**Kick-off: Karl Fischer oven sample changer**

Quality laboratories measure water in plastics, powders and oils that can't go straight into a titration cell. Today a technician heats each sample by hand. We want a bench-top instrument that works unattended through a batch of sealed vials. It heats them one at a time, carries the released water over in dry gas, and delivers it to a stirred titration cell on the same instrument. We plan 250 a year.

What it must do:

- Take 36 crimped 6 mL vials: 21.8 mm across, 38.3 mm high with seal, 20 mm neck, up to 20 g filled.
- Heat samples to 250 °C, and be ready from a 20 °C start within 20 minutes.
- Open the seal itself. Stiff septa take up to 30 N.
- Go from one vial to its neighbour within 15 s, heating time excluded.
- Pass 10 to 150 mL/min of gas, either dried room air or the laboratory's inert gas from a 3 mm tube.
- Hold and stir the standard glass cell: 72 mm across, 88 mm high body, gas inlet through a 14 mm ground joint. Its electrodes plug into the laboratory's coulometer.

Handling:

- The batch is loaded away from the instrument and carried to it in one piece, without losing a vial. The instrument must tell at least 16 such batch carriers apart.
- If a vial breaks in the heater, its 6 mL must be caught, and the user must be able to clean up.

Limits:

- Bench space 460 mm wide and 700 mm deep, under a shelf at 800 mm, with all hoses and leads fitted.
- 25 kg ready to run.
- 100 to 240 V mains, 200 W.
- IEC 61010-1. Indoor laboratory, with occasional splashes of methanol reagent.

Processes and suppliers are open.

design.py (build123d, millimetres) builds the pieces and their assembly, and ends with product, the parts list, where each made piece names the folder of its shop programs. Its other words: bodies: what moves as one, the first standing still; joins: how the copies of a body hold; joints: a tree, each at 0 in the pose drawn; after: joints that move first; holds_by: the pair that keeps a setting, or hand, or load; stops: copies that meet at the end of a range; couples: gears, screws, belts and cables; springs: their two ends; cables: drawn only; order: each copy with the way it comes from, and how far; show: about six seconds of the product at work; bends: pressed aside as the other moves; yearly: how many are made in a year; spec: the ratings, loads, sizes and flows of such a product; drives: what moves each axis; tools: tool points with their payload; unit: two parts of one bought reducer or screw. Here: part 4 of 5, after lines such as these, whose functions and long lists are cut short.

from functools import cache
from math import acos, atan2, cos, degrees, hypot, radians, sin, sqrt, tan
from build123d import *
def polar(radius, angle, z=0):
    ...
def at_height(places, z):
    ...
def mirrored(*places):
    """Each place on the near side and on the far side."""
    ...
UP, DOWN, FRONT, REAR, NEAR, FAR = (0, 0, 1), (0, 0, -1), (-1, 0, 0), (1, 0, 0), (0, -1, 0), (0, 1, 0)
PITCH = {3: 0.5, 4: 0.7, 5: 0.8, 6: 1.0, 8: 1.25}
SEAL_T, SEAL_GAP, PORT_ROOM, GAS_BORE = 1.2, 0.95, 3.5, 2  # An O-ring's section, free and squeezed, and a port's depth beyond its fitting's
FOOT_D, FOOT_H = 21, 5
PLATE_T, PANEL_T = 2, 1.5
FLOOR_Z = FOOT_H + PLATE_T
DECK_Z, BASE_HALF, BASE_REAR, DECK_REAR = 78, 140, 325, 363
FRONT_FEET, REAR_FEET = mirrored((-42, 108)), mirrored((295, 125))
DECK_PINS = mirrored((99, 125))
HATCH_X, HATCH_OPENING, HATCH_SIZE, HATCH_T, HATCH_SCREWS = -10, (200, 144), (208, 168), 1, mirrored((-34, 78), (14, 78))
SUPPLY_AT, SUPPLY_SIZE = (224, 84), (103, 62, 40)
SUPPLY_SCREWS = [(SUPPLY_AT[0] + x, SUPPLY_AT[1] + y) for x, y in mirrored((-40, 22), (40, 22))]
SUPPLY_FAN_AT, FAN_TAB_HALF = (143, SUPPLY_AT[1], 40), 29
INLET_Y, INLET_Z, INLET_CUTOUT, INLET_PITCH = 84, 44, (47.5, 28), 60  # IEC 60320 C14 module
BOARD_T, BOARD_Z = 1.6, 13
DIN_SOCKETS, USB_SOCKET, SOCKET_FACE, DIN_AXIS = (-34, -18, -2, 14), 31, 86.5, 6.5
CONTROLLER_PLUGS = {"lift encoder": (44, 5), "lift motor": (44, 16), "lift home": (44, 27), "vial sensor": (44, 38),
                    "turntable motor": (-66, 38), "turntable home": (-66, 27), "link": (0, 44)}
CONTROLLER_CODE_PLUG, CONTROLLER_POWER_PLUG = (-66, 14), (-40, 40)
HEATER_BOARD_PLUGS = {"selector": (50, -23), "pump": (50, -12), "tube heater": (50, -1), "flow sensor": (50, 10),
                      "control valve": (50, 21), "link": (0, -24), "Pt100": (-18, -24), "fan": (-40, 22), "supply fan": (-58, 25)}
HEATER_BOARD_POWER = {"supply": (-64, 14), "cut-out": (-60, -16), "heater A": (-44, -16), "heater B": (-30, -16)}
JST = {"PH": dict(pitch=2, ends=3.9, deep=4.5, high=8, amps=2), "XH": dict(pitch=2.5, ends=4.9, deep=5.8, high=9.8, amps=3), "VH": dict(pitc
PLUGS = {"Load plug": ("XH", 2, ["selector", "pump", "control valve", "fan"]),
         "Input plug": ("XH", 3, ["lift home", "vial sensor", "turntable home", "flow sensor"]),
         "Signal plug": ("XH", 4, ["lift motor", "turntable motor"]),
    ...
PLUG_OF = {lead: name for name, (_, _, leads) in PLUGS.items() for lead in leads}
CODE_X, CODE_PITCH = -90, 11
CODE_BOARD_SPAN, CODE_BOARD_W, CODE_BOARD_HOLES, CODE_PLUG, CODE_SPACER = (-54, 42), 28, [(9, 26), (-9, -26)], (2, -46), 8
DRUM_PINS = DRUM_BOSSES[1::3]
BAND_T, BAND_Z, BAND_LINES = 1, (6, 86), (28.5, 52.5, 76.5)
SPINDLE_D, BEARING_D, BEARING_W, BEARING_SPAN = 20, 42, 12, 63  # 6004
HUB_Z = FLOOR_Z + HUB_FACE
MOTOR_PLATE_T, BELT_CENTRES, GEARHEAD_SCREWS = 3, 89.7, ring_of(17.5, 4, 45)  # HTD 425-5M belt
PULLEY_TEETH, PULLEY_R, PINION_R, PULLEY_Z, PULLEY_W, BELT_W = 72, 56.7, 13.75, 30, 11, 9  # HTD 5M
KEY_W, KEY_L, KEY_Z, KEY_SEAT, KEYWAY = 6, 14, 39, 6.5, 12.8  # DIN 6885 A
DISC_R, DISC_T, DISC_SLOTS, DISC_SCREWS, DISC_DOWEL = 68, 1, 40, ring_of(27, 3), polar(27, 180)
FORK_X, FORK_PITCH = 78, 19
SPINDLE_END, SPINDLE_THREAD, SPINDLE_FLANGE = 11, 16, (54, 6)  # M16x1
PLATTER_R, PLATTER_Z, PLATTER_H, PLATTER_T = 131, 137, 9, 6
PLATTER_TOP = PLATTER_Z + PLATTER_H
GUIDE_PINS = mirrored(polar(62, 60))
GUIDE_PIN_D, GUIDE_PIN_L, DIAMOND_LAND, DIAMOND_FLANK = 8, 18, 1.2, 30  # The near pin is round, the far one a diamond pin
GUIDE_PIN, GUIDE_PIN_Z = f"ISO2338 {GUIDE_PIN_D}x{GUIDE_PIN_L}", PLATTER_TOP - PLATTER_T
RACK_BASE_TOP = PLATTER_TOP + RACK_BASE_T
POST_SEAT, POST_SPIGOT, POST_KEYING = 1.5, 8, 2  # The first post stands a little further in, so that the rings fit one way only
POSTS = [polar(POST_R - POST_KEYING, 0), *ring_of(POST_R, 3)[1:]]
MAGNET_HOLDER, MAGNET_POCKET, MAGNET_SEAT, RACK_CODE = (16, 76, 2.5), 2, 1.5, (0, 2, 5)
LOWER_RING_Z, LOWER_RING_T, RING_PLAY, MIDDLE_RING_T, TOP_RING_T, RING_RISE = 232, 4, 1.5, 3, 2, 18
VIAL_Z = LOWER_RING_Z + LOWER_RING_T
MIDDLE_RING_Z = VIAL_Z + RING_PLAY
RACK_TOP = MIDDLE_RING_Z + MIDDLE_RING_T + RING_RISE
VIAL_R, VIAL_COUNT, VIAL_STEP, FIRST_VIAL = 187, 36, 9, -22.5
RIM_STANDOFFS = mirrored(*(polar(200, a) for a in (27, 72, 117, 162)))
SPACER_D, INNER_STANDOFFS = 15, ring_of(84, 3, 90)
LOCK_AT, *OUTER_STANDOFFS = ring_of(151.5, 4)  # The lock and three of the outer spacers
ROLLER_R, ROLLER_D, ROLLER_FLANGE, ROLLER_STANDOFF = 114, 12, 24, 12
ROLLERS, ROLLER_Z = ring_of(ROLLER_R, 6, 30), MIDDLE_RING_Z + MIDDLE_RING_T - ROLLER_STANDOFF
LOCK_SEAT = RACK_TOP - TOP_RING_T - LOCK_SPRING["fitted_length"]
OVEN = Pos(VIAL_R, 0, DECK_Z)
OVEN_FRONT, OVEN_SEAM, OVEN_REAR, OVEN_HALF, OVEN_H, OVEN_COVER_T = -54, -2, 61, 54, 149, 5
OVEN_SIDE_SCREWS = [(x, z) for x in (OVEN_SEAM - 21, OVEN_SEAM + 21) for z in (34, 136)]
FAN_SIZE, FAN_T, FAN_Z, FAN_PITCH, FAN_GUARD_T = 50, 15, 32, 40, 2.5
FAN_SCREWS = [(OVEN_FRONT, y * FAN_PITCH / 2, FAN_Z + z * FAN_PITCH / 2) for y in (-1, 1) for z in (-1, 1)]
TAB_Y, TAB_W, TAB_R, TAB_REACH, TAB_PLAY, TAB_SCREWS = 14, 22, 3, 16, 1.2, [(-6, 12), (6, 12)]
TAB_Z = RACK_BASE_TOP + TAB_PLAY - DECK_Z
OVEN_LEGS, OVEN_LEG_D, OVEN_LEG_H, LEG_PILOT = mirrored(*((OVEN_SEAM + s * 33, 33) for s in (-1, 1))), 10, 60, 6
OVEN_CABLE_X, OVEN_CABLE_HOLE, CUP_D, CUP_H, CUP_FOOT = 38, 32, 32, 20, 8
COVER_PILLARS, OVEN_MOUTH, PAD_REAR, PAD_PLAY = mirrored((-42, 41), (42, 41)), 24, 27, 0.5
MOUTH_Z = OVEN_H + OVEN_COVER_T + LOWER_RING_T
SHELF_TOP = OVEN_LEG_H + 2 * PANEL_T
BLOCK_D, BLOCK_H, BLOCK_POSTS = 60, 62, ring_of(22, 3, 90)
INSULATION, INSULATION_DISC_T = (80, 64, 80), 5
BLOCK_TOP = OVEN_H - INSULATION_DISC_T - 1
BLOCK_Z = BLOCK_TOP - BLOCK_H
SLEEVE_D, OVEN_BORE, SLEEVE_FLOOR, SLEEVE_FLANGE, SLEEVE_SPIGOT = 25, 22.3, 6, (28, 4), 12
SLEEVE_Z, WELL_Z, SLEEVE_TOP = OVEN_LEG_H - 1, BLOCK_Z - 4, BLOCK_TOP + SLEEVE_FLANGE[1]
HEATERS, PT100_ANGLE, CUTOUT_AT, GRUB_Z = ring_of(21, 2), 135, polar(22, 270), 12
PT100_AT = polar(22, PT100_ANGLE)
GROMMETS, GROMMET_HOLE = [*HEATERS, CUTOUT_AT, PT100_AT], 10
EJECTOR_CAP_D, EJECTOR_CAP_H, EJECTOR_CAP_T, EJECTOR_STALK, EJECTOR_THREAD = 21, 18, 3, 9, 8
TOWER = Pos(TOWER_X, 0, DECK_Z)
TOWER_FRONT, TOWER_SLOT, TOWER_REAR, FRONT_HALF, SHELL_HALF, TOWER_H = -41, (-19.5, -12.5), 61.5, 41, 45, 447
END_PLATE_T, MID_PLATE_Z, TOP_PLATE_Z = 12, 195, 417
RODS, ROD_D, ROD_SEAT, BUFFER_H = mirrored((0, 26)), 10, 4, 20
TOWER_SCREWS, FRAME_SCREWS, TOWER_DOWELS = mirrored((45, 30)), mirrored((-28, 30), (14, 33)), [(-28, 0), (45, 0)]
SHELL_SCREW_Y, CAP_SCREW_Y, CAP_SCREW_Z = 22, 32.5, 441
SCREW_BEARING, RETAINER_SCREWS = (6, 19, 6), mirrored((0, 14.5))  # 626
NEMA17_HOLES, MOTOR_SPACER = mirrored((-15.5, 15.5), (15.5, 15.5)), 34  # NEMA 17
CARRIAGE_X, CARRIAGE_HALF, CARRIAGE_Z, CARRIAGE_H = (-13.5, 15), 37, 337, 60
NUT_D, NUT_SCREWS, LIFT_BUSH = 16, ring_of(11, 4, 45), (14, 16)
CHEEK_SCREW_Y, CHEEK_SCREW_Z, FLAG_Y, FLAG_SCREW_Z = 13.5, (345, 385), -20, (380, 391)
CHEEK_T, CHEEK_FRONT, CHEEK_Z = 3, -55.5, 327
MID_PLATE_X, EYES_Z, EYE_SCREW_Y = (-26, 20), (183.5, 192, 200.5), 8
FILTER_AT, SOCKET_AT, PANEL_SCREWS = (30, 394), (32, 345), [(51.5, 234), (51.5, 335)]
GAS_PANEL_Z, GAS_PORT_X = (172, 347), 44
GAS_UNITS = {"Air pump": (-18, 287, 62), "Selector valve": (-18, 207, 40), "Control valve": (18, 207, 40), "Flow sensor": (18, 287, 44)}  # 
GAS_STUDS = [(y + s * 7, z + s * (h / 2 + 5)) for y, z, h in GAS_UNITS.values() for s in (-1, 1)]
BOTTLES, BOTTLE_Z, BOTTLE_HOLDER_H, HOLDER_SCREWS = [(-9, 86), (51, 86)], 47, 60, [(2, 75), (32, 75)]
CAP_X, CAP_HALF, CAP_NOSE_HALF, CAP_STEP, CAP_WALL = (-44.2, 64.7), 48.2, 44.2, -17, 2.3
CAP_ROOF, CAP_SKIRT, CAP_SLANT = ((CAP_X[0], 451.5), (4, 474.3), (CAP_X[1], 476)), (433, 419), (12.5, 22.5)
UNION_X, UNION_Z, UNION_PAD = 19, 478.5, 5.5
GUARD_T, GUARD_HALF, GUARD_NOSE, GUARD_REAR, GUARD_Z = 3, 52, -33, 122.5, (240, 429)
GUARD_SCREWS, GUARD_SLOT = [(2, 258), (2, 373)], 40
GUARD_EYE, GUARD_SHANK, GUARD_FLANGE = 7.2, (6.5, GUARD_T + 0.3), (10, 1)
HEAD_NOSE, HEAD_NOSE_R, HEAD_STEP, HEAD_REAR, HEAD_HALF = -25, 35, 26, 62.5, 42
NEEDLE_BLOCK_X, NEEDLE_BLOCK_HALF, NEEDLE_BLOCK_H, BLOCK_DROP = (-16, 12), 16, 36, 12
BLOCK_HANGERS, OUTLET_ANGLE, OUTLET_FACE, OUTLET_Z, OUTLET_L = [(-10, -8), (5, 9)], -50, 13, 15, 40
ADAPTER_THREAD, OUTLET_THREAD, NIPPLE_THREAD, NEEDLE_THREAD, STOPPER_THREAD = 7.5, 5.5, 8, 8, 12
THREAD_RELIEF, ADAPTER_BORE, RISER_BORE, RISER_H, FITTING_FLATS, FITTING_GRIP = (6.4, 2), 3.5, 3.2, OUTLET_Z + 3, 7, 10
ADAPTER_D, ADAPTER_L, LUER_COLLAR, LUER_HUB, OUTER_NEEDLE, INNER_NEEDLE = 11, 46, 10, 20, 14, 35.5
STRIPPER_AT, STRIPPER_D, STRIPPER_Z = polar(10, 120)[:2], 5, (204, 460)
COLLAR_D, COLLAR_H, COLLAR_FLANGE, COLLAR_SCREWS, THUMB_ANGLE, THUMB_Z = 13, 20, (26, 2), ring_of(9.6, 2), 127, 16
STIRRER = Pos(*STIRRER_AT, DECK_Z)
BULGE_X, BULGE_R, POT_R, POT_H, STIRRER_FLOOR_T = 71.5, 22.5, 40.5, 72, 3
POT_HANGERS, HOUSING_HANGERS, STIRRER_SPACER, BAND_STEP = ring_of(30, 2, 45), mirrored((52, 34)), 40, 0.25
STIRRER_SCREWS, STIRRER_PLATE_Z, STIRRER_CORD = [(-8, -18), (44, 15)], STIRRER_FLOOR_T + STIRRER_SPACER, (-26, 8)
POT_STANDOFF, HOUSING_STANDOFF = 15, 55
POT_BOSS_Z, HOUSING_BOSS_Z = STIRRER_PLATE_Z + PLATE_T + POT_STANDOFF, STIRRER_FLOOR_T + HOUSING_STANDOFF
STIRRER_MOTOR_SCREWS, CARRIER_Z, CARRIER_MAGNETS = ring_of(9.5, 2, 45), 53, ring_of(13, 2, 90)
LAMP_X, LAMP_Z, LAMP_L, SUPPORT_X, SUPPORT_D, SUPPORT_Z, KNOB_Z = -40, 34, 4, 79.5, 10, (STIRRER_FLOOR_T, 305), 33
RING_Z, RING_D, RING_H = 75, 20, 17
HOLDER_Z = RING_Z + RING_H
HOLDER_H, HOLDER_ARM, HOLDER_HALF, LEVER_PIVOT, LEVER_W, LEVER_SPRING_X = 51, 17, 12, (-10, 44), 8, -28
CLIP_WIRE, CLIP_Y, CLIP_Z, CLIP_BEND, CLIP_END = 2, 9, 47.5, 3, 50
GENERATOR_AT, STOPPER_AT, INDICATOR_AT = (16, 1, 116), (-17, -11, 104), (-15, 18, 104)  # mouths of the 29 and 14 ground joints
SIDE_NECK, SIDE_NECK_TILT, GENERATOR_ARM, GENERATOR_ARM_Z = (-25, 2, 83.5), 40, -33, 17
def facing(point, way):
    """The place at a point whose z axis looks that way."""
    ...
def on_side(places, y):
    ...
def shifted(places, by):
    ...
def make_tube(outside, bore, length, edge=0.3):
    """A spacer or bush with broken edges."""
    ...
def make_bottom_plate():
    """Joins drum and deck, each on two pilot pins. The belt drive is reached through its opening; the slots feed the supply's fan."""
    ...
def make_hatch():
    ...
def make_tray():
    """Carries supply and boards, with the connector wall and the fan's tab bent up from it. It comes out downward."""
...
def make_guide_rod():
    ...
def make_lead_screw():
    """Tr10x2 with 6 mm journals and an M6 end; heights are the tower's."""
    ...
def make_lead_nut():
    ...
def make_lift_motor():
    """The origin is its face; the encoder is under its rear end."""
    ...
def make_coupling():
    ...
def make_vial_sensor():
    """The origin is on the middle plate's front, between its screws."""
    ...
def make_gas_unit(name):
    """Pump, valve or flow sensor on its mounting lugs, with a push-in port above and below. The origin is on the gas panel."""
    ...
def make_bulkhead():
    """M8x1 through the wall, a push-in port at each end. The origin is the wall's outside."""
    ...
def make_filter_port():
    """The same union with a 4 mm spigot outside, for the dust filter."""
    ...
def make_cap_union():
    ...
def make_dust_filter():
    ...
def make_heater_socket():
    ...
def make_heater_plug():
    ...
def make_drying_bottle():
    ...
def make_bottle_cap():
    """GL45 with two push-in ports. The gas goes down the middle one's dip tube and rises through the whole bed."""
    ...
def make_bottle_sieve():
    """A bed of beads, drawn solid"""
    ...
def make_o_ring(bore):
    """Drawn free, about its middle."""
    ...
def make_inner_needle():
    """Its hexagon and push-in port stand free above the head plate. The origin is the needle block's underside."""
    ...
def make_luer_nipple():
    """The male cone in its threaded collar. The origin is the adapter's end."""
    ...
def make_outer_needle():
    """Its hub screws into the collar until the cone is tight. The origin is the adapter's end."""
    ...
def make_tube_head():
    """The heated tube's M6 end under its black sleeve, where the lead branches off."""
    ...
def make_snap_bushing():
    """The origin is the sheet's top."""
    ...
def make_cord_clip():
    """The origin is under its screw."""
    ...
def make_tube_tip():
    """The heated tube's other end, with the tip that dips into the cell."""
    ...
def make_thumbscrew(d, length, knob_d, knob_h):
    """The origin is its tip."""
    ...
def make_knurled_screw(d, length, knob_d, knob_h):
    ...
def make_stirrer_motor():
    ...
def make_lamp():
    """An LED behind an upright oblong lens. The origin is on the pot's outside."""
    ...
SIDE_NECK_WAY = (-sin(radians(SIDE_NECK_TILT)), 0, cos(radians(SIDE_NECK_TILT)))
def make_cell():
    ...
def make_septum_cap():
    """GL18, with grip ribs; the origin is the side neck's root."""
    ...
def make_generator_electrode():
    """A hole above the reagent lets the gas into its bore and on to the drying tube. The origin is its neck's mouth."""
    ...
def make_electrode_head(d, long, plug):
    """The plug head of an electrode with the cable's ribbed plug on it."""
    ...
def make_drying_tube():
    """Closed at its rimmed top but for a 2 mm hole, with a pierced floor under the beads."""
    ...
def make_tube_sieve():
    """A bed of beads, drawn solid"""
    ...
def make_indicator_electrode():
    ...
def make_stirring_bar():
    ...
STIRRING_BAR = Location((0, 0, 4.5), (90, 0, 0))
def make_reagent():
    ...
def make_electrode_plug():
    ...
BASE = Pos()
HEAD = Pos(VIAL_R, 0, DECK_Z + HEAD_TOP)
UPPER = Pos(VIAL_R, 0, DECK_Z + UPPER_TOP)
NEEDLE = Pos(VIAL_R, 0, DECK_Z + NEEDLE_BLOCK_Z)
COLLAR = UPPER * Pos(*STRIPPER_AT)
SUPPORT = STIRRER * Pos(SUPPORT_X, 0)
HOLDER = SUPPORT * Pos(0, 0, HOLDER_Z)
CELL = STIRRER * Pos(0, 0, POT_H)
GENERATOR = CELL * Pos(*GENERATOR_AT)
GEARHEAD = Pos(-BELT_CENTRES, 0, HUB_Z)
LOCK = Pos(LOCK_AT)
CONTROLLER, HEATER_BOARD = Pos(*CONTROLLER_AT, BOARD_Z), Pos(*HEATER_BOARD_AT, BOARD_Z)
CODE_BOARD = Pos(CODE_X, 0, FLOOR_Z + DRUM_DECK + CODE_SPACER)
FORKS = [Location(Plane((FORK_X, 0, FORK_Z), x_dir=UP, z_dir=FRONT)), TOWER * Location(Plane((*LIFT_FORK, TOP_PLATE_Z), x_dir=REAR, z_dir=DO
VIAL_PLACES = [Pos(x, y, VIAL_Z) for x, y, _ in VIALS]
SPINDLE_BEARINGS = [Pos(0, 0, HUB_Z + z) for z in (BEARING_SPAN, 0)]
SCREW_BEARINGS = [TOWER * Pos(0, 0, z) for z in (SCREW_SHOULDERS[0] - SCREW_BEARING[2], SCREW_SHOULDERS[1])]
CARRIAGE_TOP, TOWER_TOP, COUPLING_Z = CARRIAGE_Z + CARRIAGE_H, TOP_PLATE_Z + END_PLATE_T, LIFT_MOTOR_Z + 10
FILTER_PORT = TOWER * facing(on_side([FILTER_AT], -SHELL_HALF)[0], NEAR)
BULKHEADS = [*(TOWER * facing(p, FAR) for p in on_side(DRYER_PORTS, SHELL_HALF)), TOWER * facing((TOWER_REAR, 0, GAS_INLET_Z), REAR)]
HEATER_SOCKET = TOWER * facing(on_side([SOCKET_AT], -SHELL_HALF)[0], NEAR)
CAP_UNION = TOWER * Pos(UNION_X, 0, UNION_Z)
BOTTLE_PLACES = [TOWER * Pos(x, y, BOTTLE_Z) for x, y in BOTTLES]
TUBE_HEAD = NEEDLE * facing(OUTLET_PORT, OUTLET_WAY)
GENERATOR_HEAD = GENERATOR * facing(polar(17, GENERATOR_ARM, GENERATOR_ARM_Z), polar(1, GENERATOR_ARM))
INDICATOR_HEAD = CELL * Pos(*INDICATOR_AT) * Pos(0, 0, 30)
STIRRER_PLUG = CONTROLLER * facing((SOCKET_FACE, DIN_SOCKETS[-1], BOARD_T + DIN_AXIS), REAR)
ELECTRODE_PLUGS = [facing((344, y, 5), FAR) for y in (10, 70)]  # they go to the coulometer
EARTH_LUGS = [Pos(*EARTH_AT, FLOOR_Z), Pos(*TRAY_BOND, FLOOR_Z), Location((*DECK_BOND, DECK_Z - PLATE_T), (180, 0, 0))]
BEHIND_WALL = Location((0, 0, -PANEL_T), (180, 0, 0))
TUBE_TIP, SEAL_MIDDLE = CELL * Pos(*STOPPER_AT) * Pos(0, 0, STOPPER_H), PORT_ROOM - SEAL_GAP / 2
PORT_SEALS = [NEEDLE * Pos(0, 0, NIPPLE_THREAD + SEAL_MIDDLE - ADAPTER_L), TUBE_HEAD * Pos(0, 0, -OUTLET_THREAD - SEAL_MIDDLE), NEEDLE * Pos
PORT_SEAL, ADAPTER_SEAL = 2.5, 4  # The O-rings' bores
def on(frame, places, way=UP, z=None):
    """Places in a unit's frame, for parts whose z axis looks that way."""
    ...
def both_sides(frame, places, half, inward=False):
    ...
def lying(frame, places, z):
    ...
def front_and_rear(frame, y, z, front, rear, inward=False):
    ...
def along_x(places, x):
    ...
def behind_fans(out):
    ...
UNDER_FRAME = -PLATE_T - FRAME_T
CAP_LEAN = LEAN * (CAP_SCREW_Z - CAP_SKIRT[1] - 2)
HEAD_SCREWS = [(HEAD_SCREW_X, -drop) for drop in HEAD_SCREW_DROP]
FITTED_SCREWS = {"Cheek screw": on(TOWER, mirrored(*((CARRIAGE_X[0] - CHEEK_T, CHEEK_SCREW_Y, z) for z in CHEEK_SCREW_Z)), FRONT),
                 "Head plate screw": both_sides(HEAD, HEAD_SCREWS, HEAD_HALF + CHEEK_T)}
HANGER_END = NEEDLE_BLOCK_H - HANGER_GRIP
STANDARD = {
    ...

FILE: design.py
    "Rack base screw": ("ISO10642 M5x16", on(BASE, POSTS + [(0, 0)], DOWN, PLATTER_TOP)),
    "Post washer": ("ISO7089 M5", on(BASE, POSTS, UP, MIDDLE_RING_Z + MIDDLE_RING_T)),
    "Post screw": ("ISO4762 M5x12", on(BASE, POSTS, UP, MIDDLE_RING_Z + MIDDLE_RING_T + 1)),
    "Ring standoff": ("STANDOFF M3x18", on(BASE, RIM_STANDOFFS + OUTER_STANDOFFS + INNER_STANDOFFS, DOWN, RACK_TOP)),
    "Rim screw": ("ISO10642 M3x10", on(BASE, RIM_STANDOFFS + OUTER_STANDOFFS, DOWN, MIDDLE_RING_Z)),
    "Spacer screw": ("ISO7380 M3x10", on(BASE, INNER_STANDOFFS, DOWN, MIDDLE_RING_Z)),
    "Roller standoff": (f"STANDOFF M3x{ROLLER_STANDOFF}", on(BASE, ROLLERS, DOWN, MIDDLE_RING_Z + MIDDLE_RING_T)),
    "Roller washer": ("ISO7089 M3", on(BASE, ROLLERS, DOWN, ROLLER_Z)),
    "Roller screw": ("ISO7380 M3x8", on(BASE, ROLLERS, DOWN, ROLLER_Z - WASHERS[3][2])),
    "Oven frame nut": ("CLINCH M3", both_sides(OVEN, OVEN_SIDE_SCREWS, OVEN_HALF - 2 * PANEL_T, True)),
    "Oven panel screw": ("ISO7045 M3x6", on(OVEN, on_side(OVEN_SIDE_SCREWS[1::2], -OVEN_HALF), NEAR) + on(OVEN, on_side(OVEN_SIDE_SCREWS, OVEN_HALF), FAR)),
    "Drawer screw": ("ISO7045 M3x8", on(OVEN, on_side(OVEN_SIDE_SCREWS[::2], -OVEN_HALF - PANEL_T), NEAR)),  # They hold the covers' lower corners too
    "Oven leg washer": ("ISO7089 M4", on(OVEN, OVEN_LEGS, DOWN, UNDER_FRAME)),
    "Oven leg screw": ("ISO7380 M4x12", on(OVEN, OVEN_LEGS, DOWN, UNDER_FRAME - WASHERS[4][2])),
    "Shelf washer": ("ISO7089 M4", on(OVEN, OVEN_LEGS, UP, SHELF_TOP)),
    "Shelf screw": ("ISO7380 M4x10", on(OVEN, OVEN_LEGS, UP, SHELF_TOP + WASHERS[4][2])),
    "Pillar screw": ("ISO7380 M3x8", on(OVEN, COVER_PILLARS, DOWN, SHELF_TOP - PANEL_T)),
    "Block screw": ("ISO4762 M3x25", on(OVEN, BLOCK_POSTS, DOWN, SHELF_TOP - PANEL_T)),
    "Heater set screw": ("ISO4026 M3x4", [OVEN * facing(polar(r + 4, a, BLOCK_Z + GRUB_Z), polar(1, a)) for r, a in ((25, 0), (25, 180), (24, PT100_ANGLE))]),
    "Oven cover screw": ("ISO10642 M3x12", on(OVEN, COVER_PILLARS, UP, OVEN_H + OVEN_COVER_T)),
    "Fan screw": ("ISO7380 M3x25", on(OVEN, along_x(FAN_SCREWS, OVEN_FRONT - FAN_GUARD_T), FRONT)),
    "Fan washer": ("ISO7089 M3", behind_fans(0)),
    "Fan nut": ("ISO10511 M3", behind_fans(WASHERS[3][2])),
    "Tab nut": ("CLINCH M3", on(OVEN, along_x(TAB_HOLES, OVEN_FRONT + PANEL_T), REAR)),
    "Tab screw": ("ISO7045 M3x6", on(OVEN, along_x(TAB_HOLES, OVEN_FRONT - PLATE_T), FRONT)),
    "Tower dowel": ("ISO2338 4x12", on(TOWER, TOWER_DOWELS, DOWN, END_PLATE_T - 3)),
    "Tower screw": ("ISO7380 M5x12", on(TOWER, TOWER_SCREWS, DOWN, -PLATE_T)),
    "Frame washer": ("ISO7089 M5", on(TOWER, FRAME_SCREWS, DOWN, UNDER_FRAME)),
    "Frame screw": ("ISO7380 M5x16", on(TOWER, FRAME_SCREWS, DOWN, UNDER_FRAME - WASHERS[5][2])),
    "Rod foot screw": ("ISO10642 M5x16", on(TOWER, RODS, DOWN, 0)),
    "Rod head screw": ("ISO4762 M5x16", on(TOWER, RODS, UP, TOWER_TOP)),
    "Rod set screw": ("ISO4026 M4x8", both_sides(TOWER, [(0, MID_PLATE_Z + END_PLATE_T / 2)], RODS[1][1] + ROD_D / 2 + 8)),
    "Lift motor screw": ("ISO4762 M3x50", on(TOWER, NEMA17_HOLES, UP, MID_PLATE_Z + END_PLATE_T)),
    "Coupling set screw": ("ISO4026 M3x6", on(TOWER, [(8, 0, COUPLING_Z + 5), (9, 0, COUPLING_Z + 17)], REAR)),
    "Sensor screw": ("ISO4762 M3x16", on(TOWER, mirrored((PLATE_FRONT + 5, EYE_SCREW_Y, MID_PLATE_Z + END_PLATE_T / 2)), FRONT)),
    "Lead nut screw": ("ISO4762 M3x12", on(TOWER, NUT_SCREWS, UP, CARRIAGE_TOP + 4)),
    "Flag screw": ("ISO7380 M3x6", on(TOWER, [(CARRIAGE_X[1] + DISC_T, FLAG_Y, z) for z in FLAG_SCREW_Z], REAR)),
    "Home barrier screw": ("ISO4762 M3x16", on(TOWER, LIFT_FORK_SCREWS, UP, TOWER_TOP)),
    "Retainer screw": ("ISO7380 M3x8", on(TOWER, RETAINER_SCREWS, UP, TOWER_TOP + PLATE_T)),
    "Lead screw locknut": ("ISO7040 M6", on(TOWER, [(0, 0)], UP, TOWER_TOP)),
    "Tower front screw": ("ISO7380 M4x10", on(TOWER, mirrored((TOWER_FRONT, SHELL_SCREW_Y, SHELL_SCREW_Z[0])), FRONT)),
    "Tower shell screw": ("ISO7380 M4x10", on(TOWER, mirrored(*((TOWER_REAR, SHELL_SCREW_Y, z) for z in SHELL_SCREW_Z)), REAR)),
    "Cap nut": ("CLINCH M3", front_and_rear(TOWER, CAP_SCREW_Y, CAP_SCREW_Z, PLATE_FRONT, PLATE_REAR, True)),
    "Cap screw": ("ISO7045 M3x8", front_and_rear(TOWER, CAP_SCREW_Y, CAP_SCREW_Z, CAP_X[0] + CAP_LEAN, CAP_X[1] - CAP_LEAN)),
    "Guard nut": ("CLINCH M4", both_sides(TOWER, GUARD_SCREWS, SHELL_HALF - PANEL_T, True)),
    "Guard screw": ("ISO4762 M4x12", both_sides(TOWER, GUARD_SCREWS, GUARD_HALF - GUARD_T + GUARD_SHANK[1] + GUARD_FLANGE[1])),
    "Gas panel nut": ("CLINCH M3", both_sides(TOWER, PANEL_SCREWS, SHELL_HALF - 2 * PANEL_T, True)),
    "Gas panel screw": ("ISO7380 M3x6", both_sides(TOWER, PANEL_SCREWS, SHELL_HALF)),
    "Gas unit stud": ("STUD M3x8", on(TOWER, along_x(GAS_STUDS, PLATE_REAR), FRONT)),
    "Gas unit nut": ("ISO4032 M3", on(TOWER, along_x(GAS_STUDS, PLATE_REAR - PANEL_T - 3), FRONT)),
    "Bulkhead nut": ("ISO4035 M8x1", [place * BEHIND_WALL for place in (FILTER_PORT, *BULKHEADS)]),
    "Union nut": ("ISO4035 M8x1", on(CAP_UNION, [(0, 0)], DOWN, -UNION_PAD)),
    "Socket nut": ("ISO4035 M12x1", [HEATER_SOCKET * BEHIND_WALL]),
    "Bottle holder nut": ("CLINCH M4", on(TOWER, on_side(HOLDER_SCREWS, SHELL_HALF - PANEL_T), NEAR)),
    "Bottle holder screw": ("ISO7380 M4x8", on(TOWER, on_side(HOLDER_SCREWS, SHELL_HALF + PLATE_T), FAR)),
    "Mount dowel": ("ISO2338 4x12", on(UPPER, along_x(MOUNT_DOWELS, MOUNT_REAR - 6), REAR)),
    "Mount screw": ("ISO4762 M4x20", on(UPPER, along_x(MOUNT_SCREWS, MOUNT_FRONT + 4.5), FRONT)),
    "Upper plate screw": ("ISO7380 M4x12", both_sides(UPPER, HEAD_SCREWS, HEAD_HALF + CHEEK_T)),
    "Hanger washer": ("ISO7089 M3", on(NEEDLE, BLOCK_HANGERS, DOWN, HANGER_END)),
    "Hanger screw": ("ISO4762 M3x45", on(NEEDLE, BLOCK_HANGERS, DOWN, HANGER_END - WASHERS[3][2])),
    "Collar screw": ("ISO7380 M3x8", on(COLLAR, COLLAR_SCREWS, UP, COLLAR_FLANGE[1])),
    "Stirrer nut": ("CLINCH M4", on(STIRRER, STIRRER_SCREWS, UP, STIRRER_FLOOR_T)),
    "Stirrer screw": ("ISO7380 M4x8", on(STIRRER, STIRRER_SCREWS, DOWN, -PLATE_T)),
    "Pot insert": ("INSERT M3x4", on(STIRRER, POT_HANGERS, DOWN, POT_BOSS_Z)),
    "Housing insert": ("INSERT M3x4", on(STIRRER, HOUSING_HANGERS, DOWN, HOUSING_BOSS_Z)),
    "Stirrer floor screw": ("ISO10642 M3x8", on(STIRRER, FLOOR_SCREWS, DOWN, 0)),
    "Cord clip screw": ("ISO10642 M3x10", on(STIRRER, [CORD_CLIP_AT], DOWN, 0)),
    "Cord clip nut": ("ISO4032 M3", on(STIRRER, [CORD_CLIP_AT], UP, STIRRER_FLOOR_T + 1.5)),
    "Stirrer motor screw": ("ISO7380 M3x6", on(STIRRER, STIRRER_MOTOR_SCREWS, UP, STIRRER_PLATE_Z + PLATE_T)),
    "Carrier set screw": ("ISO4026 M3x5", on(STIRRER, [(6.5, 0, CARRIER_Z + CARRIER_HUB / 2)], REAR)),
    "Drive magnet": ("MAGNET 10x4", on(STIRRER, CARRIER_MAGNETS, UP, CARRIER_Z + CARRIER_H - 4)),
}
CONTROLLER_LEADS = {**CONTROLLER_PLUGS, "supply": CONTROLLER_POWER_PLUG, "code": CONTROLLER_CODE_PLUG}
HEATER_BOARD_LEADS = {**HEATER_BOARD_PLUGS, **HEATER_BOARD_POWER}
HEADERS = [*(("Controller board", lead, CONTROLLER * Pos(*place, BOARD_T)) for lead, place in CONTROLLER_LEADS.items()),
           *(("Heater board", lead, HEATER_BOARD * Pos(*place, BOARD_T)) for lead, place in HEATER_BOARD_LEADS.items()),
           ("Code board", "code", CODE_BOARD * Location((*CODE_PLUG, 0), (180, 0, 0)))]
PLUG_PLACES = {name: [(board, place) for board, lead, place in HEADERS if PLUG_OF[lead] == name] for name in PLUGS}


def at(places, part):
    return [place * part for place in places]


def standard(name):
    size, places = STANDARD[name]
    return at(places, make_standard(size))


def plugs(name):
    return [place * make_plug(name) for _, place in PLUG_PLACES[name]]


def gas_unit(name):
    y, z, _ = GAS_UNITS[name]
    return TOWER * Pos(PLATE_REAR - PANEL_T, y, z) * make_gas_unit(name)


if __name__ == "__main__":
    assembly = Compound(children=[
        Pos(0, 0, FOOT_H) * make_bottom_plate(),  # Bottom plate-1
        *at(lying(BASE, DRUM_PINS + DECK_PINS, FOOT_H), make_pilot_pin()),  # Pilot pin
        Pos(0, 0, FOOT_H - HATCH_T) * make_hatch(),  # Hatch-1
        Pos(0, 0, FOOT_H) * make_tray(),  # Tray-1
        Pos(0, 0, FLOOR_Z) * make_deck(),  # Deck-1
        BASE * make_base_frame(),  # Base frame-1
        *at(lying(BASE, FRONT_FEET + REAR_FEET, FOOT_H), make_foot()),  # Foot
        Pos(*SUPPLY_AT, FLOOR_Z) * make_power_supply(),  # Power supply-1
        Pos(PLATE_T, 0) * facing(SUPPLY_FAN_AT, REAR) * make_fan(),  # Fan-2
        Pos(BASE_REAR, INLET_Y, INLET_Z) * make_mains_inlet(),  # Mains inlet-1
        *at(EARTH_LUGS, make_earth_lug()),  # Earth lug
        OVEN * Pos(OVEN_CABLE_X, 0) * make_snap_bushing(),  # Snap bushing-1
        CONTROLLER * make_controller_board(),  # Controller board-1
        HEATER_BOARD * make_heater_board(),  # Heater board-1
        CODE_BOARD * make_code_board(),  # Code board-1
        *plugs("Load plug"),  # Load plug
        *plugs("Input plug"),  # Input plug
        *plugs("Signal plug"),  # Signal plug
        *plugs("Tube plug"),  # Tube plug
        *plugs("Code plug"),  # Code plug
        *plugs("Fan plug"),  # Fan plug
        *plugs("Link plug"),  # Link plug
        *plugs("Probe plug"),  # Probe plug
        *plugs("Encoder plug"),  # Encoder plug
        *plugs("Power plug"),  # Power plug
        *plugs("Cartridge plug"),  # Cartridge plug
        *plugs("Cut-out plug"),  # Cut-out plug
        *at(lying(CONTROLLER, [(SOCKET_FACE, y) for y in DIN_SOCKETS], BOARD_T), make_din_socket()),  # Bus socket
        CONTROLLER * Pos(SOCKET_FACE, USB_SOCKET, BOARD_T) * make_usb_socket(),  # USB socket-1
        *at(lying(CODE_BOARD, CODE_BOARD_HOLES, -CODE_SPACER), make_tube(6, 3.2, CODE_SPACER)),  # Code board spacer
        Pos(0, 0, FLOOR_Z) * make_drum(),  # Drum-1
        Location((0, 0, BAND_Z[0]), (0, 0, 90)) * make_front_band(),  # Front band-1
        *at(SPINDLE_BEARINGS, make_outer_ring(27, BEARING_D, BEARING_W)),  # Spindle bearing outer ring
        *at(SPINDLE_BEARINGS, make_inner_ring(SPINDLE_D, 27, BEARING_W)),  # Spindle bearing inner ring
        Pos(0, 0, HUB_Z + BEARING_W) * make_outer_spacer(),  # Outer spacer-1
        Pos(0, 0, HUB_Z + BEARING_W) * make_inner_spacer(),  # Inner spacer-1
        Pos(0, 0, SPINDLE_END) * make_spindle(),  # Spindle-1
        Pos(KEY_SEAT, 0, KEY_Z) * make_key(),  # Key-1
        Pos(0, 0, PULLEY_Z) * make_pulley(),  # Pulley-1
        Pos(0, 0, PULLEY_Z - DISC_T) * make_code_disc(),  # Code disc-1
        Pos(0, 0, HUB_Z) * make_motor_plate(),  # Motor plate-1
        GEARHEAD * make_gearmotor(),  # Gearmotor-1
        GEARHEAD * Rot(0, 180, 0) * make_motor_shaft(8, 10, 29, 22),  # Gearmotor shaft-1
        Pos(-BELT_CENTRES, 0, PULLEY_Z) * make_pinion(),  # Pinion-1
        Pos(0, 0, PULLEY_Z + (PULLEY_W - BELT_W) / 2) * make_belt(),  # Belt-1
        *at(FORKS, make_light_barrier()),  # Light barrier
        Pos(0, 0, PLATTER_Z) * make_platter(),  # Platter-1
        Pos(*GUIDE_PINS[1][:2], GUIDE_PIN_Z) * make_diamond_pin(),  # Diamond pin-1
        Pos(0, 0, PLATTER_TOP) * make_rack_base(),  # Rack base-1
        Pos(CODE_X, 0, RACK_BASE_TOP - MAGNET_POCKET) * make_magnet_holder(),  # Magnet holder-1
        *at(lying(BASE, GUIDE_PINS, RACK_BASE_TOP), make_guide_bush()),  # Guide bush
        *at(lying(BASE, POSTS, RACK_BASE_TOP - POST_SEAT), make_rack_post()),  # Rack post
        Pos(0, 0, RACK_BASE_TOP) * make_handle(),  # Handle-1

        Pos(0, 0, LOWER_RING_Z) * make_lower_ring(),  # Lower ring-1
        *at(lying(BASE, ROLLERS, ROLLER_Z), make_ring_roller()),  # Ring roller
        Pos(0, 0, MIDDLE_RING_Z) * make_middle_ring(),  # Middle ring-1
        Pos(0, 0, RACK_TOP - TOP_RING_T) * make_top_ring(),  # Top ring-1
        *at(lying(BASE, INNER_STANDOFFS + OUTER_STANDOFFS, MIDDLE_RING_Z + MIDDLE_RING_T), make_ring_spacer()),  # Ring spacer
        LOCK * Pos(0, 0, MIDDLE_RING_Z + MIDDLE_RING_T) * make_lock_housing(),  # Lock housing-1
        LOCK * Pos(0, 0, VIAL_Z) * make_lock_pin(),  # Lock pin-1
        LOCK * Pos(0, 0, LOCK_SEAT) * make_lock_spring(),  # Lock spring-1
        *at(VIAL_PLACES, make_vial()),  # Vial
        *at(VIAL_PLACES, make_septum()),  # Septum
        *at(VIAL_PLACES, make_crimp_cap()),  # Crimp cap
        *at([OVEN * Location((OVEN_SEAM, 0, 0), (0, 0, turn)) for turn in (0, 180)], make_oven_frame()),  # Oven frame
        OVEN * make_oven_front(),  # Oven front-1
        OVEN * make_oven_rear(),  # Oven rear-1
        OVEN * Pos(OVEN_FRONT, TAB_Y, TAB_Z) * make_index_tab(),  # Index tab-1
        OVEN * facing((OVEN_FRONT + PANEL_T, 0, FAN_Z), REAR) * make_fan(),  # Fan-1
        OVEN * facing((OVEN_FRONT, 0, FAN_Z), FRONT) * make_fan_guard(),  # Fan guard-1
        *at(lying(OVEN, OVEN_LEGS, PANEL_T), make_oven_leg()),  # Oven leg
        OVEN * Pos(OVEN_SEAM, 0) * make_cup_drawer(),  # Cup drawer-1
        OVEN * Pos(0, 0, PANEL_T) * make_drip_cup(),  # Drip cup-1
        OVEN * Pos(0, 0, SHELF_TOP - PANEL_T) * make_oven_shelf(),  # Oven shelf-1
        *at(lying(OVEN, GROMMETS, SHELF_TOP - PANEL_T), make_grommet()),  # Grommet
        *at(lying(OVEN, BLOCK_POSTS, SHELF_TOP), make_block_post()),  # Block post
        *at(lying(OVEN, COVER_PILLARS, SHELF_TOP), make_cover_pillar()),  # Cover pillar
        OVEN * Pos(0, 0, BLOCK_Z) * make_oven_block(),  # Oven block-1
        OVEN * make_oven_sleeve(),  # Oven sleeve-1
        *at(lying(OVEN, HEATERS, BLOCK_Z), make_pin(8, 50)),  # Cartridge heater
        OVEN * Pos(*PT100_AT[:2], BLOCK_Z) * make_pin(4, 30),  # Temperature sensor-1
        OVEN * Pos(*CUTOUT_AT[:2], BLOCK_Z) * make_cutout(),  # Thermal cut-out-1
        OVEN * Pos(0, 0, SHELF_TOP) * make_tube(*INSULATION, 0),  # Insulation-1
        OVEN * Pos(0, 0, BLOCK_TOP) * make_tube(BLOCK_D, SLEEVE_FLANGE[0] + 1, INSULATION_DISC_T, 0),  # Insulation disc-1
        OVEN * Pos(0, 0, MOUTH_Z) * make_ejector(),  # Ejector-1
        OVEN * Pos(0, 0, MOUTH_Z) * make_ejector_cap(),  # Ejector cap-1
        OVEN * Pos(0, 0, MOUTH_Z - EJECTOR_CAP_H) * make_tube(EJECTOR_CAP_D - 1, EJECTOR_STALK + 0.5, EJECTOR_CAP_H - EJECTOR_CAP_T, 0),  # Ejector insulation-1
        OVEN * Pos(0, 0, WELL_Z) * make_ejector_spring(),  # Ejector spring-1
        OVEN * Pos(0, 0, SLEEVE_Z - 0.7) * make_e_clip(),  # Ejector clip-1
        OVEN * Pos(0, 0, OVEN_H) * make_oven_cover(),  # Oven cover-1
        TOWER * make_tower_foot(),  # Tower foot-1
        TOWER * Pos(0, 0, MID_PLATE_Z) * make_middle_plate(),  # Middle plate-1
        TOWER * Pos(0, 0, TOP_PLATE_Z) * make_top_plate(),  # Top plate-1
        TOWER * Pos(0, 0, TOWER_TOP) * make_bearing_retainer(),  # Bearing retainer-1
        *at(lying(TOWER, RODS, ROD_Z), make_guide_rod()),  # Guide rod
        *at(lying(TOWER, RODS, SCREW_SHOULDERS[0]) + lying(TOWER, RODS, TOP_PLATE_Z - BUFFER_H), make_tube(15, ROD_D - 0.3, BUFFER_H)),  # Buffer
        *at(SCREW_BEARINGS, make_outer_ring(10.2, *SCREW_BEARING[1:])),  # Screw bearing outer ring
        *at(SCREW_BEARINGS, make_inner_ring(SCREW_BEARING[0], 10.2, SCREW_BEARING[2])),  # Screw bearing inner ring
        TOWER * make_lead_screw(),  # Lead screw-1
        TOWER * Pos(0, 0, CARRIAGE_TOP) * make_lead_nut(),  # Lead nut-1
        TOWER * Pos(0, 0, LIFT_MOTOR_Z) * make_lift_motor(),  # Lift motor-1
        TOWER * Pos(0, 0, LIFT_MOTOR_Z) * make_motor_shaft(5, 10, 22, 15),  # Lift motor shaft-1
        *at(lying(TOWER, NEMA17_HOLES, LIFT_MOTOR_Z), make_tube(6, 3.2, MOTOR_SPACER)),  # Motor spacer
        TOWER * Pos(0, 0, COUPLING_Z) * make_coupling(),  # Coupling-1
        TOWER * Pos(MID_PLATE_X[0], 0, MID_PLATE_Z + END_PLATE_T / 2) * make_vial_sensor(),  # Vial sensor-1
        TOWER * Pos(0, 0, CARRIAGE_Z) * make_carriage(),  # Carriage-1
        *at(lying(TOWER, RODS, CARRIAGE_Z) + lying(TOWER, RODS, CARRIAGE_TOP - LIFT_BUSH[1]), make_tube(LIFT_BUSH[0] + 0.04, ROD_D + 0.05, LIFT_BUSH[1])),  # Lift bush
        TOWER * Location(Plane((CARRIAGE_X[1], FLAG_Y, FLAG_SCREW_Z[0]), x_dir=FAR, z_dir=REAR)) * make_home_flag(),  # Home flag-1
        TOWER * Pos(0, 0, CHEEK_Z) * make_near_cheek(),  # Near cheek-1
        TOWER * Pos(0, 0, CHEEK_Z) * make_far_cheek(),  # Far cheek-1
        *at(FITTED_SCREWS["Cheek screw"], make_fitted_screw()),  # Cheek screw
        TOWER * make_tower_front(),  # Tower front-1
        TOWER * make_tower_shell(),  # Tower shell-1
        TOWER * Pos(0, 0, GAS_PANEL_Z[0]) * make_gas_panel(),  # Gas panel-1
        gas_unit("Air pump"),  # Air pump-1
        gas_unit("Selector valve"),  # Selector valve-1
        gas_unit("Control valve"),  # Control valve-1
        gas_unit("Flow sensor"),  # Flow sensor-1
        *at(BULKHEADS, make_bulkhead()),  # Bulkhead
        FILTER_PORT * make_filter_port(),  # Filter port-1
        FILTER_PORT * Pos(0, 0, 5) * make_dust_filter(),  # Dust filter-1
        HEATER_SOCKET * make_heater_socket(),  # Heater socket-1
        HEATER_SOCKET * make_heater_plug(),  # Heater plug-1
        TOWER * Pos(0, SHELL_HALF, BOTTLE_Z) * make_bottle_holder(),  # Bottle holder-1
        *at(BOTTLE_PLACES, make_drying_bottle()),  # Drying bottle
        *at(BOTTLE_PLACES, make_bottle_sieve()),  # Molecular sieve
        *at(BOTTLE_PLACES, make_bottle_cap()),  # Bottle cap
        TOWER * Pos(0, 0, CAP_SKIRT[1]) * make_cap(),  # Cap-1
        CAP_UNION * make_cap_union(),  # Cap union-1
        Pos(VIAL_R, 0, DECK_Z + GUARD_Z[0]) * make_guard(),  # Guard-1
        *at(both_sides(TOWER, GUARD_SCREWS, SHELL_HALF), make_tube(10, 4.3, GUARD_HALF - GUARD_T - SHELL_HALF)),  # Guard spacer
        *at(both_sides(TOWER, GUARD_SCREWS, GUARD_HALF - GUARD_T), make_guard_bush()),  # Guard bush
        UPPER * make_plate_mount(),  # Plate mount-1
        UPPER * make_upper_plate(),  # Upper plate-1
        COLLAR * make_stripper_collar(),  # Stripper collar-1
        COLLAR * facing(polar(STRIPPER_D / 2, THUMB_ANGLE, THUMB_Z), polar(1, THUMB_ANGLE)) * make_thumbscrew(3, 10, 8.5, 4.5),  # Stripper thumbscrew-1
        Pos(VIAL_R, 0, DECK_Z) * Pos(*STRIPPER_AT, STRIPPER_Z[0]) * make_stripper_rod(),  # Stripper rod-1
        HEAD * make_head_plate(),  # Head plate-1
        *at(FITTED_SCREWS["Head plate screw"], make_fitted_screw()),  # Head plate screw
        *at(lying(NEEDLE, BLOCK_HANGERS, NEEDLE_BLOCK_H), make_block_hanger()),  # Block hanger
        NEEDLE * make_needle_block(),  # Needle block-1
        NEEDLE * make_needle_adapter(),  # Needle adapter-1
        NEEDLE * Pos(0, 0, -ADAPTER_L) * make_luer_nipple(),  # Luer nipple-1
        NEEDLE * make_inner_needle(),  # Inner needle-1
        NEEDLE * Pos(0, 0, -ADAPTER_L) * make_outer_needle(),  # Outer needle-1
        TUBE_HEAD * make_tube_head(),  # Heated tube head-1
        *at(PORT_SEALS, make_o_ring(PORT_SEAL)),  # Port O-ring
        NEEDLE * Pos(0, 0, ADAPTER_THREAD + SEAL_MIDDLE) * make_o_ring(ADAPTER_SEAL),  # Adapter O-ring-1
        STIRRER * make_stirrer_floor(),  # Stirrer floor-1
        SUPPORT * Pos(0, 0, STIRRER_FLOOR_T) * make_rod_socket(),  # Rod socket-1
        STIRRER * Pos(*CORD_CLIP_AT, STIRRER_FLOOR_T) * make_cord_clip(),  # Cord clip-1
        STIRRER * make_stirrer_housing(),  # Stirrer housing-1
        STIRRER * Pos(0, 0, STIRRER_FLOOR_T) * make_stirrer_pot(),  # Stirrer pot-1
        *at(lying(STIRRER, POT_HANGERS, STIRRER_FLOOR_T), make_standoff(STIRRER_SPACER)),  # Bridge standoff
        *at(lying(STIRRER, POT_HANGERS, STIRRER_PLATE_Z + PLATE_T), make_standoff(POT_STANDOFF)),  # Pot standoff
        *at(lying(STIRRER, HOUSING_HANGERS, STIRRER_FLOOR_T), make_standoff(HOUSING_STANDOFF)),  # Housing standoff
        STIRRER * Pos(0, 0, STIRRER_PLATE_Z) * make_stirrer_bridge(),  # Stirrer bridge-1
        STIRRER * Pos(0, 0, STIRRER_PLATE_Z) * make_stirrer_motor(),  # Stirrer motor-1
        STIRRER * Pos(0, 0, STIRRER_PLATE_Z) * make_motor_shaft(4, 10, 22, 13),  # Stirrer motor shaft-1
        STIRRER * Pos(0, 0, CARRIER_Z) * make_magnet_carrier(),  # Magnet carrier-1
        STIRRER * Pos(LAMP_X, 0, LAMP_Z) * make_lamp(),  # Stirrer lamp-1
        STIRRER_PLUG * make_din_plug(),  # Stirrer plug-1
        SUPPORT * Pos(0, 0, SUPPORT_Z[0]) * make_support_rod(),  # Support rod-1
        SUPPORT * facing((SUPPORT_D / 2, 0, KNOB_Z), REAR) * make_thumbscrew(4, 13, 19, 8),  # Rod knob-1
        SUPPORT * Pos(0, 0, RING_Z) * make_clamping_ring(),  # Clamping ring-1
        SUPPORT * facing((0, -SUPPORT_D / 2, RING_Z + RING_H / 2), NEAR) * make_knurled_screw(4, 9, 11, 5),  # Ring thumbscrew-1
        HOLDER * make_cell_holder(),  # Cell holder-1
        HOLDER * make_holder_lever(),  # Holder lever-1
        HOLDER * facing((LEVER_PIVOT[0], HOLDER_HALF, LEVER_PIVOT[1]), NEAR) * make_tube(3, 1.8, 2 * HOLDER_HALF, 0.2),  # Lever pin-1
        HOLDER * Pos(LEVER_SPRING_X, 0, LEVER_SEAT) * make_lever_spring(),  # Lever spring-1
        STIRRER * Pos(0, 0, HOLDER_Z + CLIP_Z) * make_cell_clip(),  # Cell clip-1
        CELL * make_cell(),  # Titration cell-1
        CELL * make_reagent(),  # Reagent-1
        CELL * STIRRING_BAR * make_stirring_bar(),  # Stirring bar-1
        CELL * facing(SIDE_NECK, SIDE_NECK_WAY) * make_septum_cap(),  # Septum cap-1
        GENERATOR * make_generator_electrode(),  # Generator electrode-1
        GENERATOR_HEAD * make_electrode_head(14, 26, 25),  # Generator head-1
        GENERATOR * make_drying_tube(),  # Drying tube-1
        GENERATOR * make_tube_sieve(),  # Drying tube sieve-1
        CELL * Pos(*INDICATOR_AT) * make_indicator_electrode(),  # Indicator electrode-1
        INDICATOR_HEAD * make_electrode_head(14, 26, 25),  # Indicator head-1
        CELL * Pos(*STOPPER_AT) * make_inlet_stopper(),  # Inlet stopper-1
        TUBE_TIP * make_tube_tip(),  # Heated tube tip-1
        TUBE_TIP * Pos(0, 0, SEAL_T / 2 - STOPPER_THREAD - PORT_ROOM) * make_o_ring(DIP_TIP_D),  # Stopper O-ring-1
        *at(ELECTRODE_PLUGS, make_electrode_plug()),  # Electrode plug
        *standard("Foot nut"),  # Foot nut
        *standard("Deck nut"),  # Deck nut
        *standard("Tray screw"),  # Tray screw
        *standard("Hatch nut"),  # Hatch nut
        *standard("Hatch screw"),  # Hatch screw
        *standard("Deck screw"),  # Deck screw
        *standard("Drum screw"),  # Drum screw
        *standard("Ear washer"),  # Ear washer
        *standard("Ear screw"),  # Ear screw
        *standard("Supply screw"),  # Supply screw
        *standard("Supply fan screw"),  # Supply fan screw
        *standard("Board standoff"),  # Board standoff
        *standard("Board screw"),  # Board screw
        *standard("Inlet nut"),  # Inlet nut
        *standard("Inlet screw"),  # Inlet screw
        *standard("Earth stud"),  # Earth stud
        *standard("Earth nut"),  # Earth nut
        *standard("Hub screw"),  # Hub screw
        *standard("Gearhead screw"),  # Gearhead screw
        *standard("Pinion set screw"),  # Pinion set screw
        *standard("Disc screw"),  # Disc screw
        *standard("Disc dowel"),  # Disc dowel
        *standard("Spindle nut"),  # Spindle nut
        *standard("Barrier screw"),  # Barrier screw
        *standard("Code board screw"),  # Code board screw
        *standard("Platter screw"),  # Platter screw
        *standard("Platter dowel"),  # Platter dowel
        *standard("Guide pin"),  # Guide pin
        *standard("Code magnet"),  # Code magnet
        *standard("Magnet holder screw"),  # Magnet holder screw
        *standard("Rack base screw"),  # Rack base screw
        *standard("Post washer"),  # Post washer
        *standard("Post screw"),  # Post screw
        *standard("Ring standoff"),  # Ring standoff
        *standard("Rim screw"),  # Rim screw
        *standard("Spacer screw"),  # Spacer screw
        *standard("Roller standoff"),  # Roller standoff
        *standard("Roller washer"),  # Roller washer
        *standard("Roller screw"),  # Roller screw
        *standard("Oven frame nut"),  # Oven frame nut
        *standard("Oven panel screw"),  # Oven panel screw
        *standard("Drawer screw"),  # Drawer screw
        *standard("Oven leg washer"),  # Oven leg washer
        *standard("Oven leg screw"),  # Oven leg screw
        *standard("Shelf washer"),  # Shelf washer
        *standard("Shelf screw"),  # Shelf screw
        *standard("Pillar screw"),  # Pillar screw
        *standard("Block screw"),  # Block screw
        *standard("Heater set screw"),  # Heater set screw
        *standard("Oven cover screw"),  # Oven cover screw
        *standard("Fan screw"),  # Fan screw
        *standard("Fan washer"),  # Fan washer
        *standard("Fan nut"),  # Fan nut
        *standard("Tab nut"),  # Tab nut
        *standard("Tab screw"),  # Tab screw
        *standard("Tower dowel"),  # Tower dowel
        *standard("Tower screw"),  # Tower screw
        *standard("Frame washer"),  # Frame washer
        *standard("Frame screw"),  # Frame screw
        *standard("Rod foot screw"),  # Rod foot screw
        *standard("Rod head screw"),  # Rod head screw
        *standard("Rod set screw"),  # Rod set screw
        *standard("Lift motor screw"),  # Lift motor screw
        *standard("Coupling set screw"),  # Coupling set screw
        *standard("Sensor screw"),  # Sensor screw
        *standard("Lead nut screw"),  # Lead nut screw
        *standard("Flag screw"),  # Flag screw
        *standard("Home barrier screw"),  # Home barrier screw
        *standard("Retainer screw"),  # Retainer screw
        *standard("Lead screw locknut"),  # Lead screw locknut
        *standard("Tower front screw"),  # Tower front screw
        *standard("Tower shell screw"),  # Tower shell screw
        *standard("Cap nut"),  # Cap nut
        *standard("Cap screw"),  # Cap screw
        *standard("Guard nut"),  # Guard nut
        *standard("Guard screw"),  # Guard screw
        *standard("Gas panel nut"),  # Gas panel nut
        *standard("Gas panel screw"),  # Gas panel screw
        *standard("Gas unit stud"),  # Gas unit stud
        *standard("Gas unit nut"),  # Gas unit nut
        *standard("Bulkhead nut"),  # Bulkhead nut
        *standard("Union nut"),  # Union nut
        *standard("Socket nut"),  # Socket nut
        *standard("Bottle holder nut"),  # Bottle holder nut
        *standard("Bottle holder screw"),  # Bottle holder screw
        *standard("Mount dowel"),  # Mount dowel
        *standard("Mount screw"),  # Mount screw
        *standard("Upper plate screw"),  # Upper plate screw
        *standard("Hanger washer"),  # Hanger washer
        *standard("Hanger screw"),  # Hanger screw
        *standard("Collar screw"),  # Collar screw
        *standard("Stirrer nut"),  # Stirrer nut
        *standard("Stirrer screw"),  # Stirrer screw
        *standard("Pot insert"),  # Pot insert
        *standard("Housing insert"),  # Housing insert
        *standard("Stirrer floor screw"),  # Stirrer floor screw
        *standard("Cord clip screw"),  # Cord clip screw
        *standard("Cord clip nut"),  # Cord clip nut
        *standard("Stirrer motor screw"),  # Stirrer motor screw
        *standard("Carrier set screw"),  # Carrier set screw
        *standard("Drive magnet"),  # Drive magnet
    ])


# ---------------------------------------------------------------- Product

LIGHT, PALE, TEAL, RED, BEIGE = "#b4b8b6 paint", "#c9cccb paint", "#00908a", "#c8203f", "#d2bf96"
ANODISED = "black anodised"


def made(material, finish, **more):
    return dict(material=material, finish=finish, **more)


def bought(name, finish, material, grams=None, **more):
    return dict(bought=name, finish=finish, material=material, **({"grams": grams} if grams else {}), **more)


def header(name, grams):
    series, ways, _ = PLUGS[name]
    return bought(f"JST {series} header with keyed plug, {ways}-way, {JST[series]['amps']} A", "white plastic", "PA6", grams)


def thread(male, d, places, way, length, pitch=None):
    """Threads that start at places and run that way."""
    return [{"male": male, "d": d, "pitch": pitch or PITCH[d], "from": list(p), "to": list(Vector(p) + Vector(way) * length)} for p in places]


def at_z(z):
    return [(0, 0, z)]


MADE = {
    "Bottom plate": made("aluminium 5052-H32", "aluminium"),
    "Hatch": made("aluminium 5052-H32", "aluminium"),
    "Tray": made("aluminium 5052-H32", "aluminium"),
    "Deck": made("steel DC01", LIGHT),
    "Base frame": made("aluminium 5052-H32", "aluminium"),
    "Controller board": made("FR4", "green plastic"),
    "Heater board": made("FR4", "green plastic"),
    "Code board": made("FR4", "green plastic"),
    "Drum": made("aluminium A356", LIGHT),
    "Front band": made("aluminium 5052-H32", "#a3b1ae paint"),
    "Outer spacer": made("aluminium 6061-T6", "aluminium"),
    "Inner spacer": made("stainless steel 303", "stainless steel"),
    "Spindle": made("stainless steel 303", "stainless steel"),
    "Pulley": made("aluminium 6061-T6", "aluminium"),
    "Code disc": made("stainless steel 304", "stainless steel"),
    "Motor plate": made("mild steel S235", "zinc steel"),
    "Platter": made("aluminium 6061-T6", LIGHT),
    "Rack base": made("PVC", "#747977 plastic"),
    "Magnet holder": made("PVC", "#e6e6e4 plastic"),
    "Guide bush": made("PVC", BEIGE + " plastic"),
    "Rack post": made("aluminium 6061-T6", "aluminium"),
    "Handle": made("acetal (POM)", TEAL + " plastic"),
    "Lower ring": made("aluminium 5052-H32", ANODISED),
    "Ring roller": made("acetal (POM)", "#23292a plastic"),
    "Middle ring": made("aluminium 5052-H32", "aluminium"),
    "Top ring": made("aluminium 5052-H32", "aluminium"),
    "Ring spacer": made("acetal (POM)", "#23292a plastic"),
    "Lock housing": made("aluminium 6061-T6", ANODISED),
    "Lock pin": made("acetal (POM)", "#23292a plastic"),
    "Lock spring": made("stainless steel 304", "stainless steel"),
    "Oven frame": made("galvanised steel DX51D", "zinc steel"),
    "Oven front": made("steel DC01", LIGHT),
    "Oven rear": made("steel DC01", LIGHT),
    "Index tab": made("stainless steel 304", "stainless steel"),
    "Oven leg": made("stainless steel 303", "stainless steel"),
    "Drip cup": made("aluminium 6061-T6", "aluminium"),
    "Cup drawer": made("stainless steel 304", "stainless steel"),
    "Oven shelf": made("stainless steel 304", "stainless steel"),
    "Block post": made("stainless steel 303", "stainless steel"),
    "Cover pillar": made("aluminium 6061-T6", "aluminium"),
    "Oven block": made("aluminium 6061-T6", "aluminium"),
    "Oven sleeve": made("stainless steel 303", "stainless steel"),
    "Ejector": made("stainless steel 303", "stainless steel", threads=thread(False, 8, at_z(-EJECTOR_CAP_H), DOWN, EJECTOR_THREAD + 4)),
    "Ejector cap": made("PTFE", "#e4e9ec plastic", threads=thread(True, 8, at_z(-EJECTOR_CAP_H - EJECTOR_THREAD), UP, EJECTOR_THREAD - THREAD_RELIEF[1])),
    "Ejector spring": made("stainless steel 304", "stainless steel"),
    "Oven cover": made("PTFE", "#e4e9ec plastic"),
    "Tower foot": made("aluminium 6061-T6", "aluminium"),
    "Middle plate": made("aluminium 6061-T6", "aluminium"),
    "Top plate": made("aluminium 6061-T6", "aluminium"),
    "Bearing retainer": made("galvanised steel DX51D", "zinc steel"),
    "Carriage": made("aluminium 6061-T6", "aluminium"),
    "Home flag": made("stainless steel 304", "stainless steel"),
    "Near cheek": made("mild steel S235", "black paint"),
    "Far cheek": made("mild steel S235", "black paint"),
    "Tower front": made("steel DC01", PALE),
    "Tower shell": made("steel DC01", PALE),
    "Gas panel": made("galvanised steel DX51D", "zinc steel"),
    "Bottle holder": made("steel DC01", PALE),
    "Cap": made("ABS", TEAL + " plastic"),
    "Guard": made("acrylic", "#008f96 clear"),
    "Guard bush": made("stainless steel 303", "stainless steel"),
    "Plate mount": made("aluminium 6061-T6", ANODISED),
    "Upper plate": made("aluminium 6061-T6", ANODISED),
    "Head plate": made("aluminium 6061-T6", ANODISED),
    "Stripper collar": made("aluminium 6061-T6", ANODISED),
    "Stripper rod": made("stainless steel 303", "stainless steel"),
    "Block hanger": made("stainless steel 303", "stainless steel"),
    "Needle block": made("PTFE", "white plastic", threads=thread(False, 8, at_z(0), UP, ADAPTER_THREAD + 1.5)),
    "Needle adapter": made("PPS-GF40", BEIGE + " plastic",
                           threads=thread(True, 8, at_z(ADAPTER_THREAD), DOWN, ADAPTER_THREAD - THREAD_RELIEF[1]) + thread(False, 6, at_z(-ADAPTER_L), UP, NIPPLE_THREAD + 1.5)),
    "Stirrer floor": made("aluminium 5052-H32", "aluminium"),
    "Stirrer housing": made("ABS", "#c3c7c6 plastic"),
    "Stirrer pot": made("ABS", "#007a7c plastic"),
    "Rod socket": made("aluminium 6061-T6", "aluminium"),
    "Stirrer bridge": made("aluminium 5052-H32", "aluminium"),
    "Magnet carrier": made("aluminium 6061-T6", "aluminium"),
    "Support rod": made("stainless steel 303", "stainless steel"),
    "Clamping ring": made("stainless steel 303", "stainless steel"),
    "Cell holder": made("PA12", LIGHT),
    "Holder lever": made("PA12", RED + " paint"),
    "Lever spring": made("stainless steel 304", "stainless steel"),
    "Cell clip": made("stainless steel 304", "stainless steel"),
    "Inlet stopper": made("PTFE", "#c9c9b8 plastic"),
}

GEARMOTOR = "NEMA 17 stepper gearmotor 24 V 1.2 A, planetary gearbox 10:1"
LIFT_MOTOR = "NEMA 17 stepper motor 24 V 1.2 A, 0.15 N m, with encoder"  # It stalls at 146 N on the lead screw, and the encoder reports it
STIRRER_MOTOR = "brushless motor 32 mm with driver, 24 V 4 W"
LEAD_SCREW = "lead screw Tr10x2 with machined ends and flanged bronze nut"
DRYER = "drying bottle 100 mL, GL45, filled with molecular sieve"
SEALED_VIAL = "headspace vial 6 mL with PTFE-faced septum and crimp cap"
STEEL, BLACK, WHITE = ("stainless steel", "stainless steel 304"), ("black plastic", "PA6"), ("white plastic", "PP")
GLASS = ("clear", "glass")

BOUGHT = {
    "Foot": bought("rubber foot 21 x 5 with M4 stud", "black rubber", "rubber", 4, threads=thread(True, 4, at_z(0), UP, 8)),
    "Pilot pin": bought("self-clinching pilot pin 4 x 8", *STEEL),

    "Power supply": bought("enclosed power supply 100-240 V to 24 V, 250 W with forced air", "aluminium", "aluminium 5052-H32", 330,
                           threads=thread(False, 3, at_height(shifted(SUPPLY_SCREWS, (-SUPPLY_AT[0], -SUPPLY_AT[1])), 0), UP, 6)),
    "Mains inlet": bought("IEC C14 inlet module 250 V with switch and two fuses T 3.15 A", *BLACK, 45),
    "Earth lug": bought("ring terminal M4 for the earth wire", "tin", "copper", 1),
    "Load plug": header("Load plug", 0.4),
    "Input plug": header("Input plug", 0.5),
    "Signal plug": header("Signal plug", 0.6),
    "Tube plug": header("Tube plug", 0.7),
    "Code plug": header("Code plug", 1),
    "Fan plug": header("Fan plug", 0.2),
    "Link plug": header("Link plug", 0.3),
    "Probe plug": header("Probe plug", 0.4),
    "Encoder plug": header("Encoder plug", 0.5),
    "Power plug": header("Power plug", 1.5),
    "Cartridge plug": header("Cartridge plug", 2),
    "Cut-out plug": header("Cut-out plug", 2.5),
    "Bus socket": bought("mini-DIN socket, 9-pin, right angle", *STEEL, 5),
    "USB socket": bought("USB-A double socket, right angle", *STEEL, 6),
    "Code board spacer": bought(f"nylon spacer 3.2 x 6 x {CODE_SPACER}", "white plastic", "PA6"),
    "Spindle bearing outer ring": {"bought": "BEARING 6004"},
    "Spindle bearing inner ring": {"bought": "BEARING 6004"},
    "Key": bought("parallel key DIN 6885 A 6 x 6 x 14", "steel", "steel C45"),
    "Gearmotor": bought(GEARMOTOR, "black paint", "steel", 470, threads=thread(False, 3, GEARHEAD_SCREWS, UP, 7)),
    "Gearmotor shaft": bought(GEARMOTOR, "steel", "steel", 15),
    "Pinion": bought("timing pulley HTD 18-5M-09, flanged, bore 8", "aluminium", "aluminium 6061-T6", threads=thread(False, 4, [(-10, 0, -4.5)], REAR, 6)),
    "Belt": bought("timing belt HTD 425-5M-09", "black rubber", "rubber CR", 15),
    "Light barrier": bought("slotted light barrier 5 V, 5 mm slot", *BLACK, 4, threads=thread(False, 3, mirrored((0, FORK_PITCH / 2, 0)), UP, 6)),
    "Diamond pin": bought(f"diamond locating pin {GUIDE_PIN_D} x {GUIDE_PIN_L}, head g6, press shank m6 and {PLATTER_T} long", *STEEL),
    "Vial": bought(SEALED_VIAL, *GLASS, 8, prop=True),
    "Septum": bought(SEALED_VIAL, "#b9d3ea plastic", "silicone", 0.7, prop=True),
    "Crimp cap": bought(SEALED_VIAL, "aluminium", "aluminium 1050-H14", 0.4, prop=True),
    "Fan": bought("axial fan 50 x 15, 24 V 2 W", *BLACK, 28),
    "Fan guard": bought("finger guard 50 mm", *BLACK),
    "Cartridge heater": bought("cartridge heater 8 x 50, 24 V 70 W", *STEEL, 14),
    "Temperature sensor": bought("Pt100 probe 4 x 30, four-wire", *STEEL, 3),
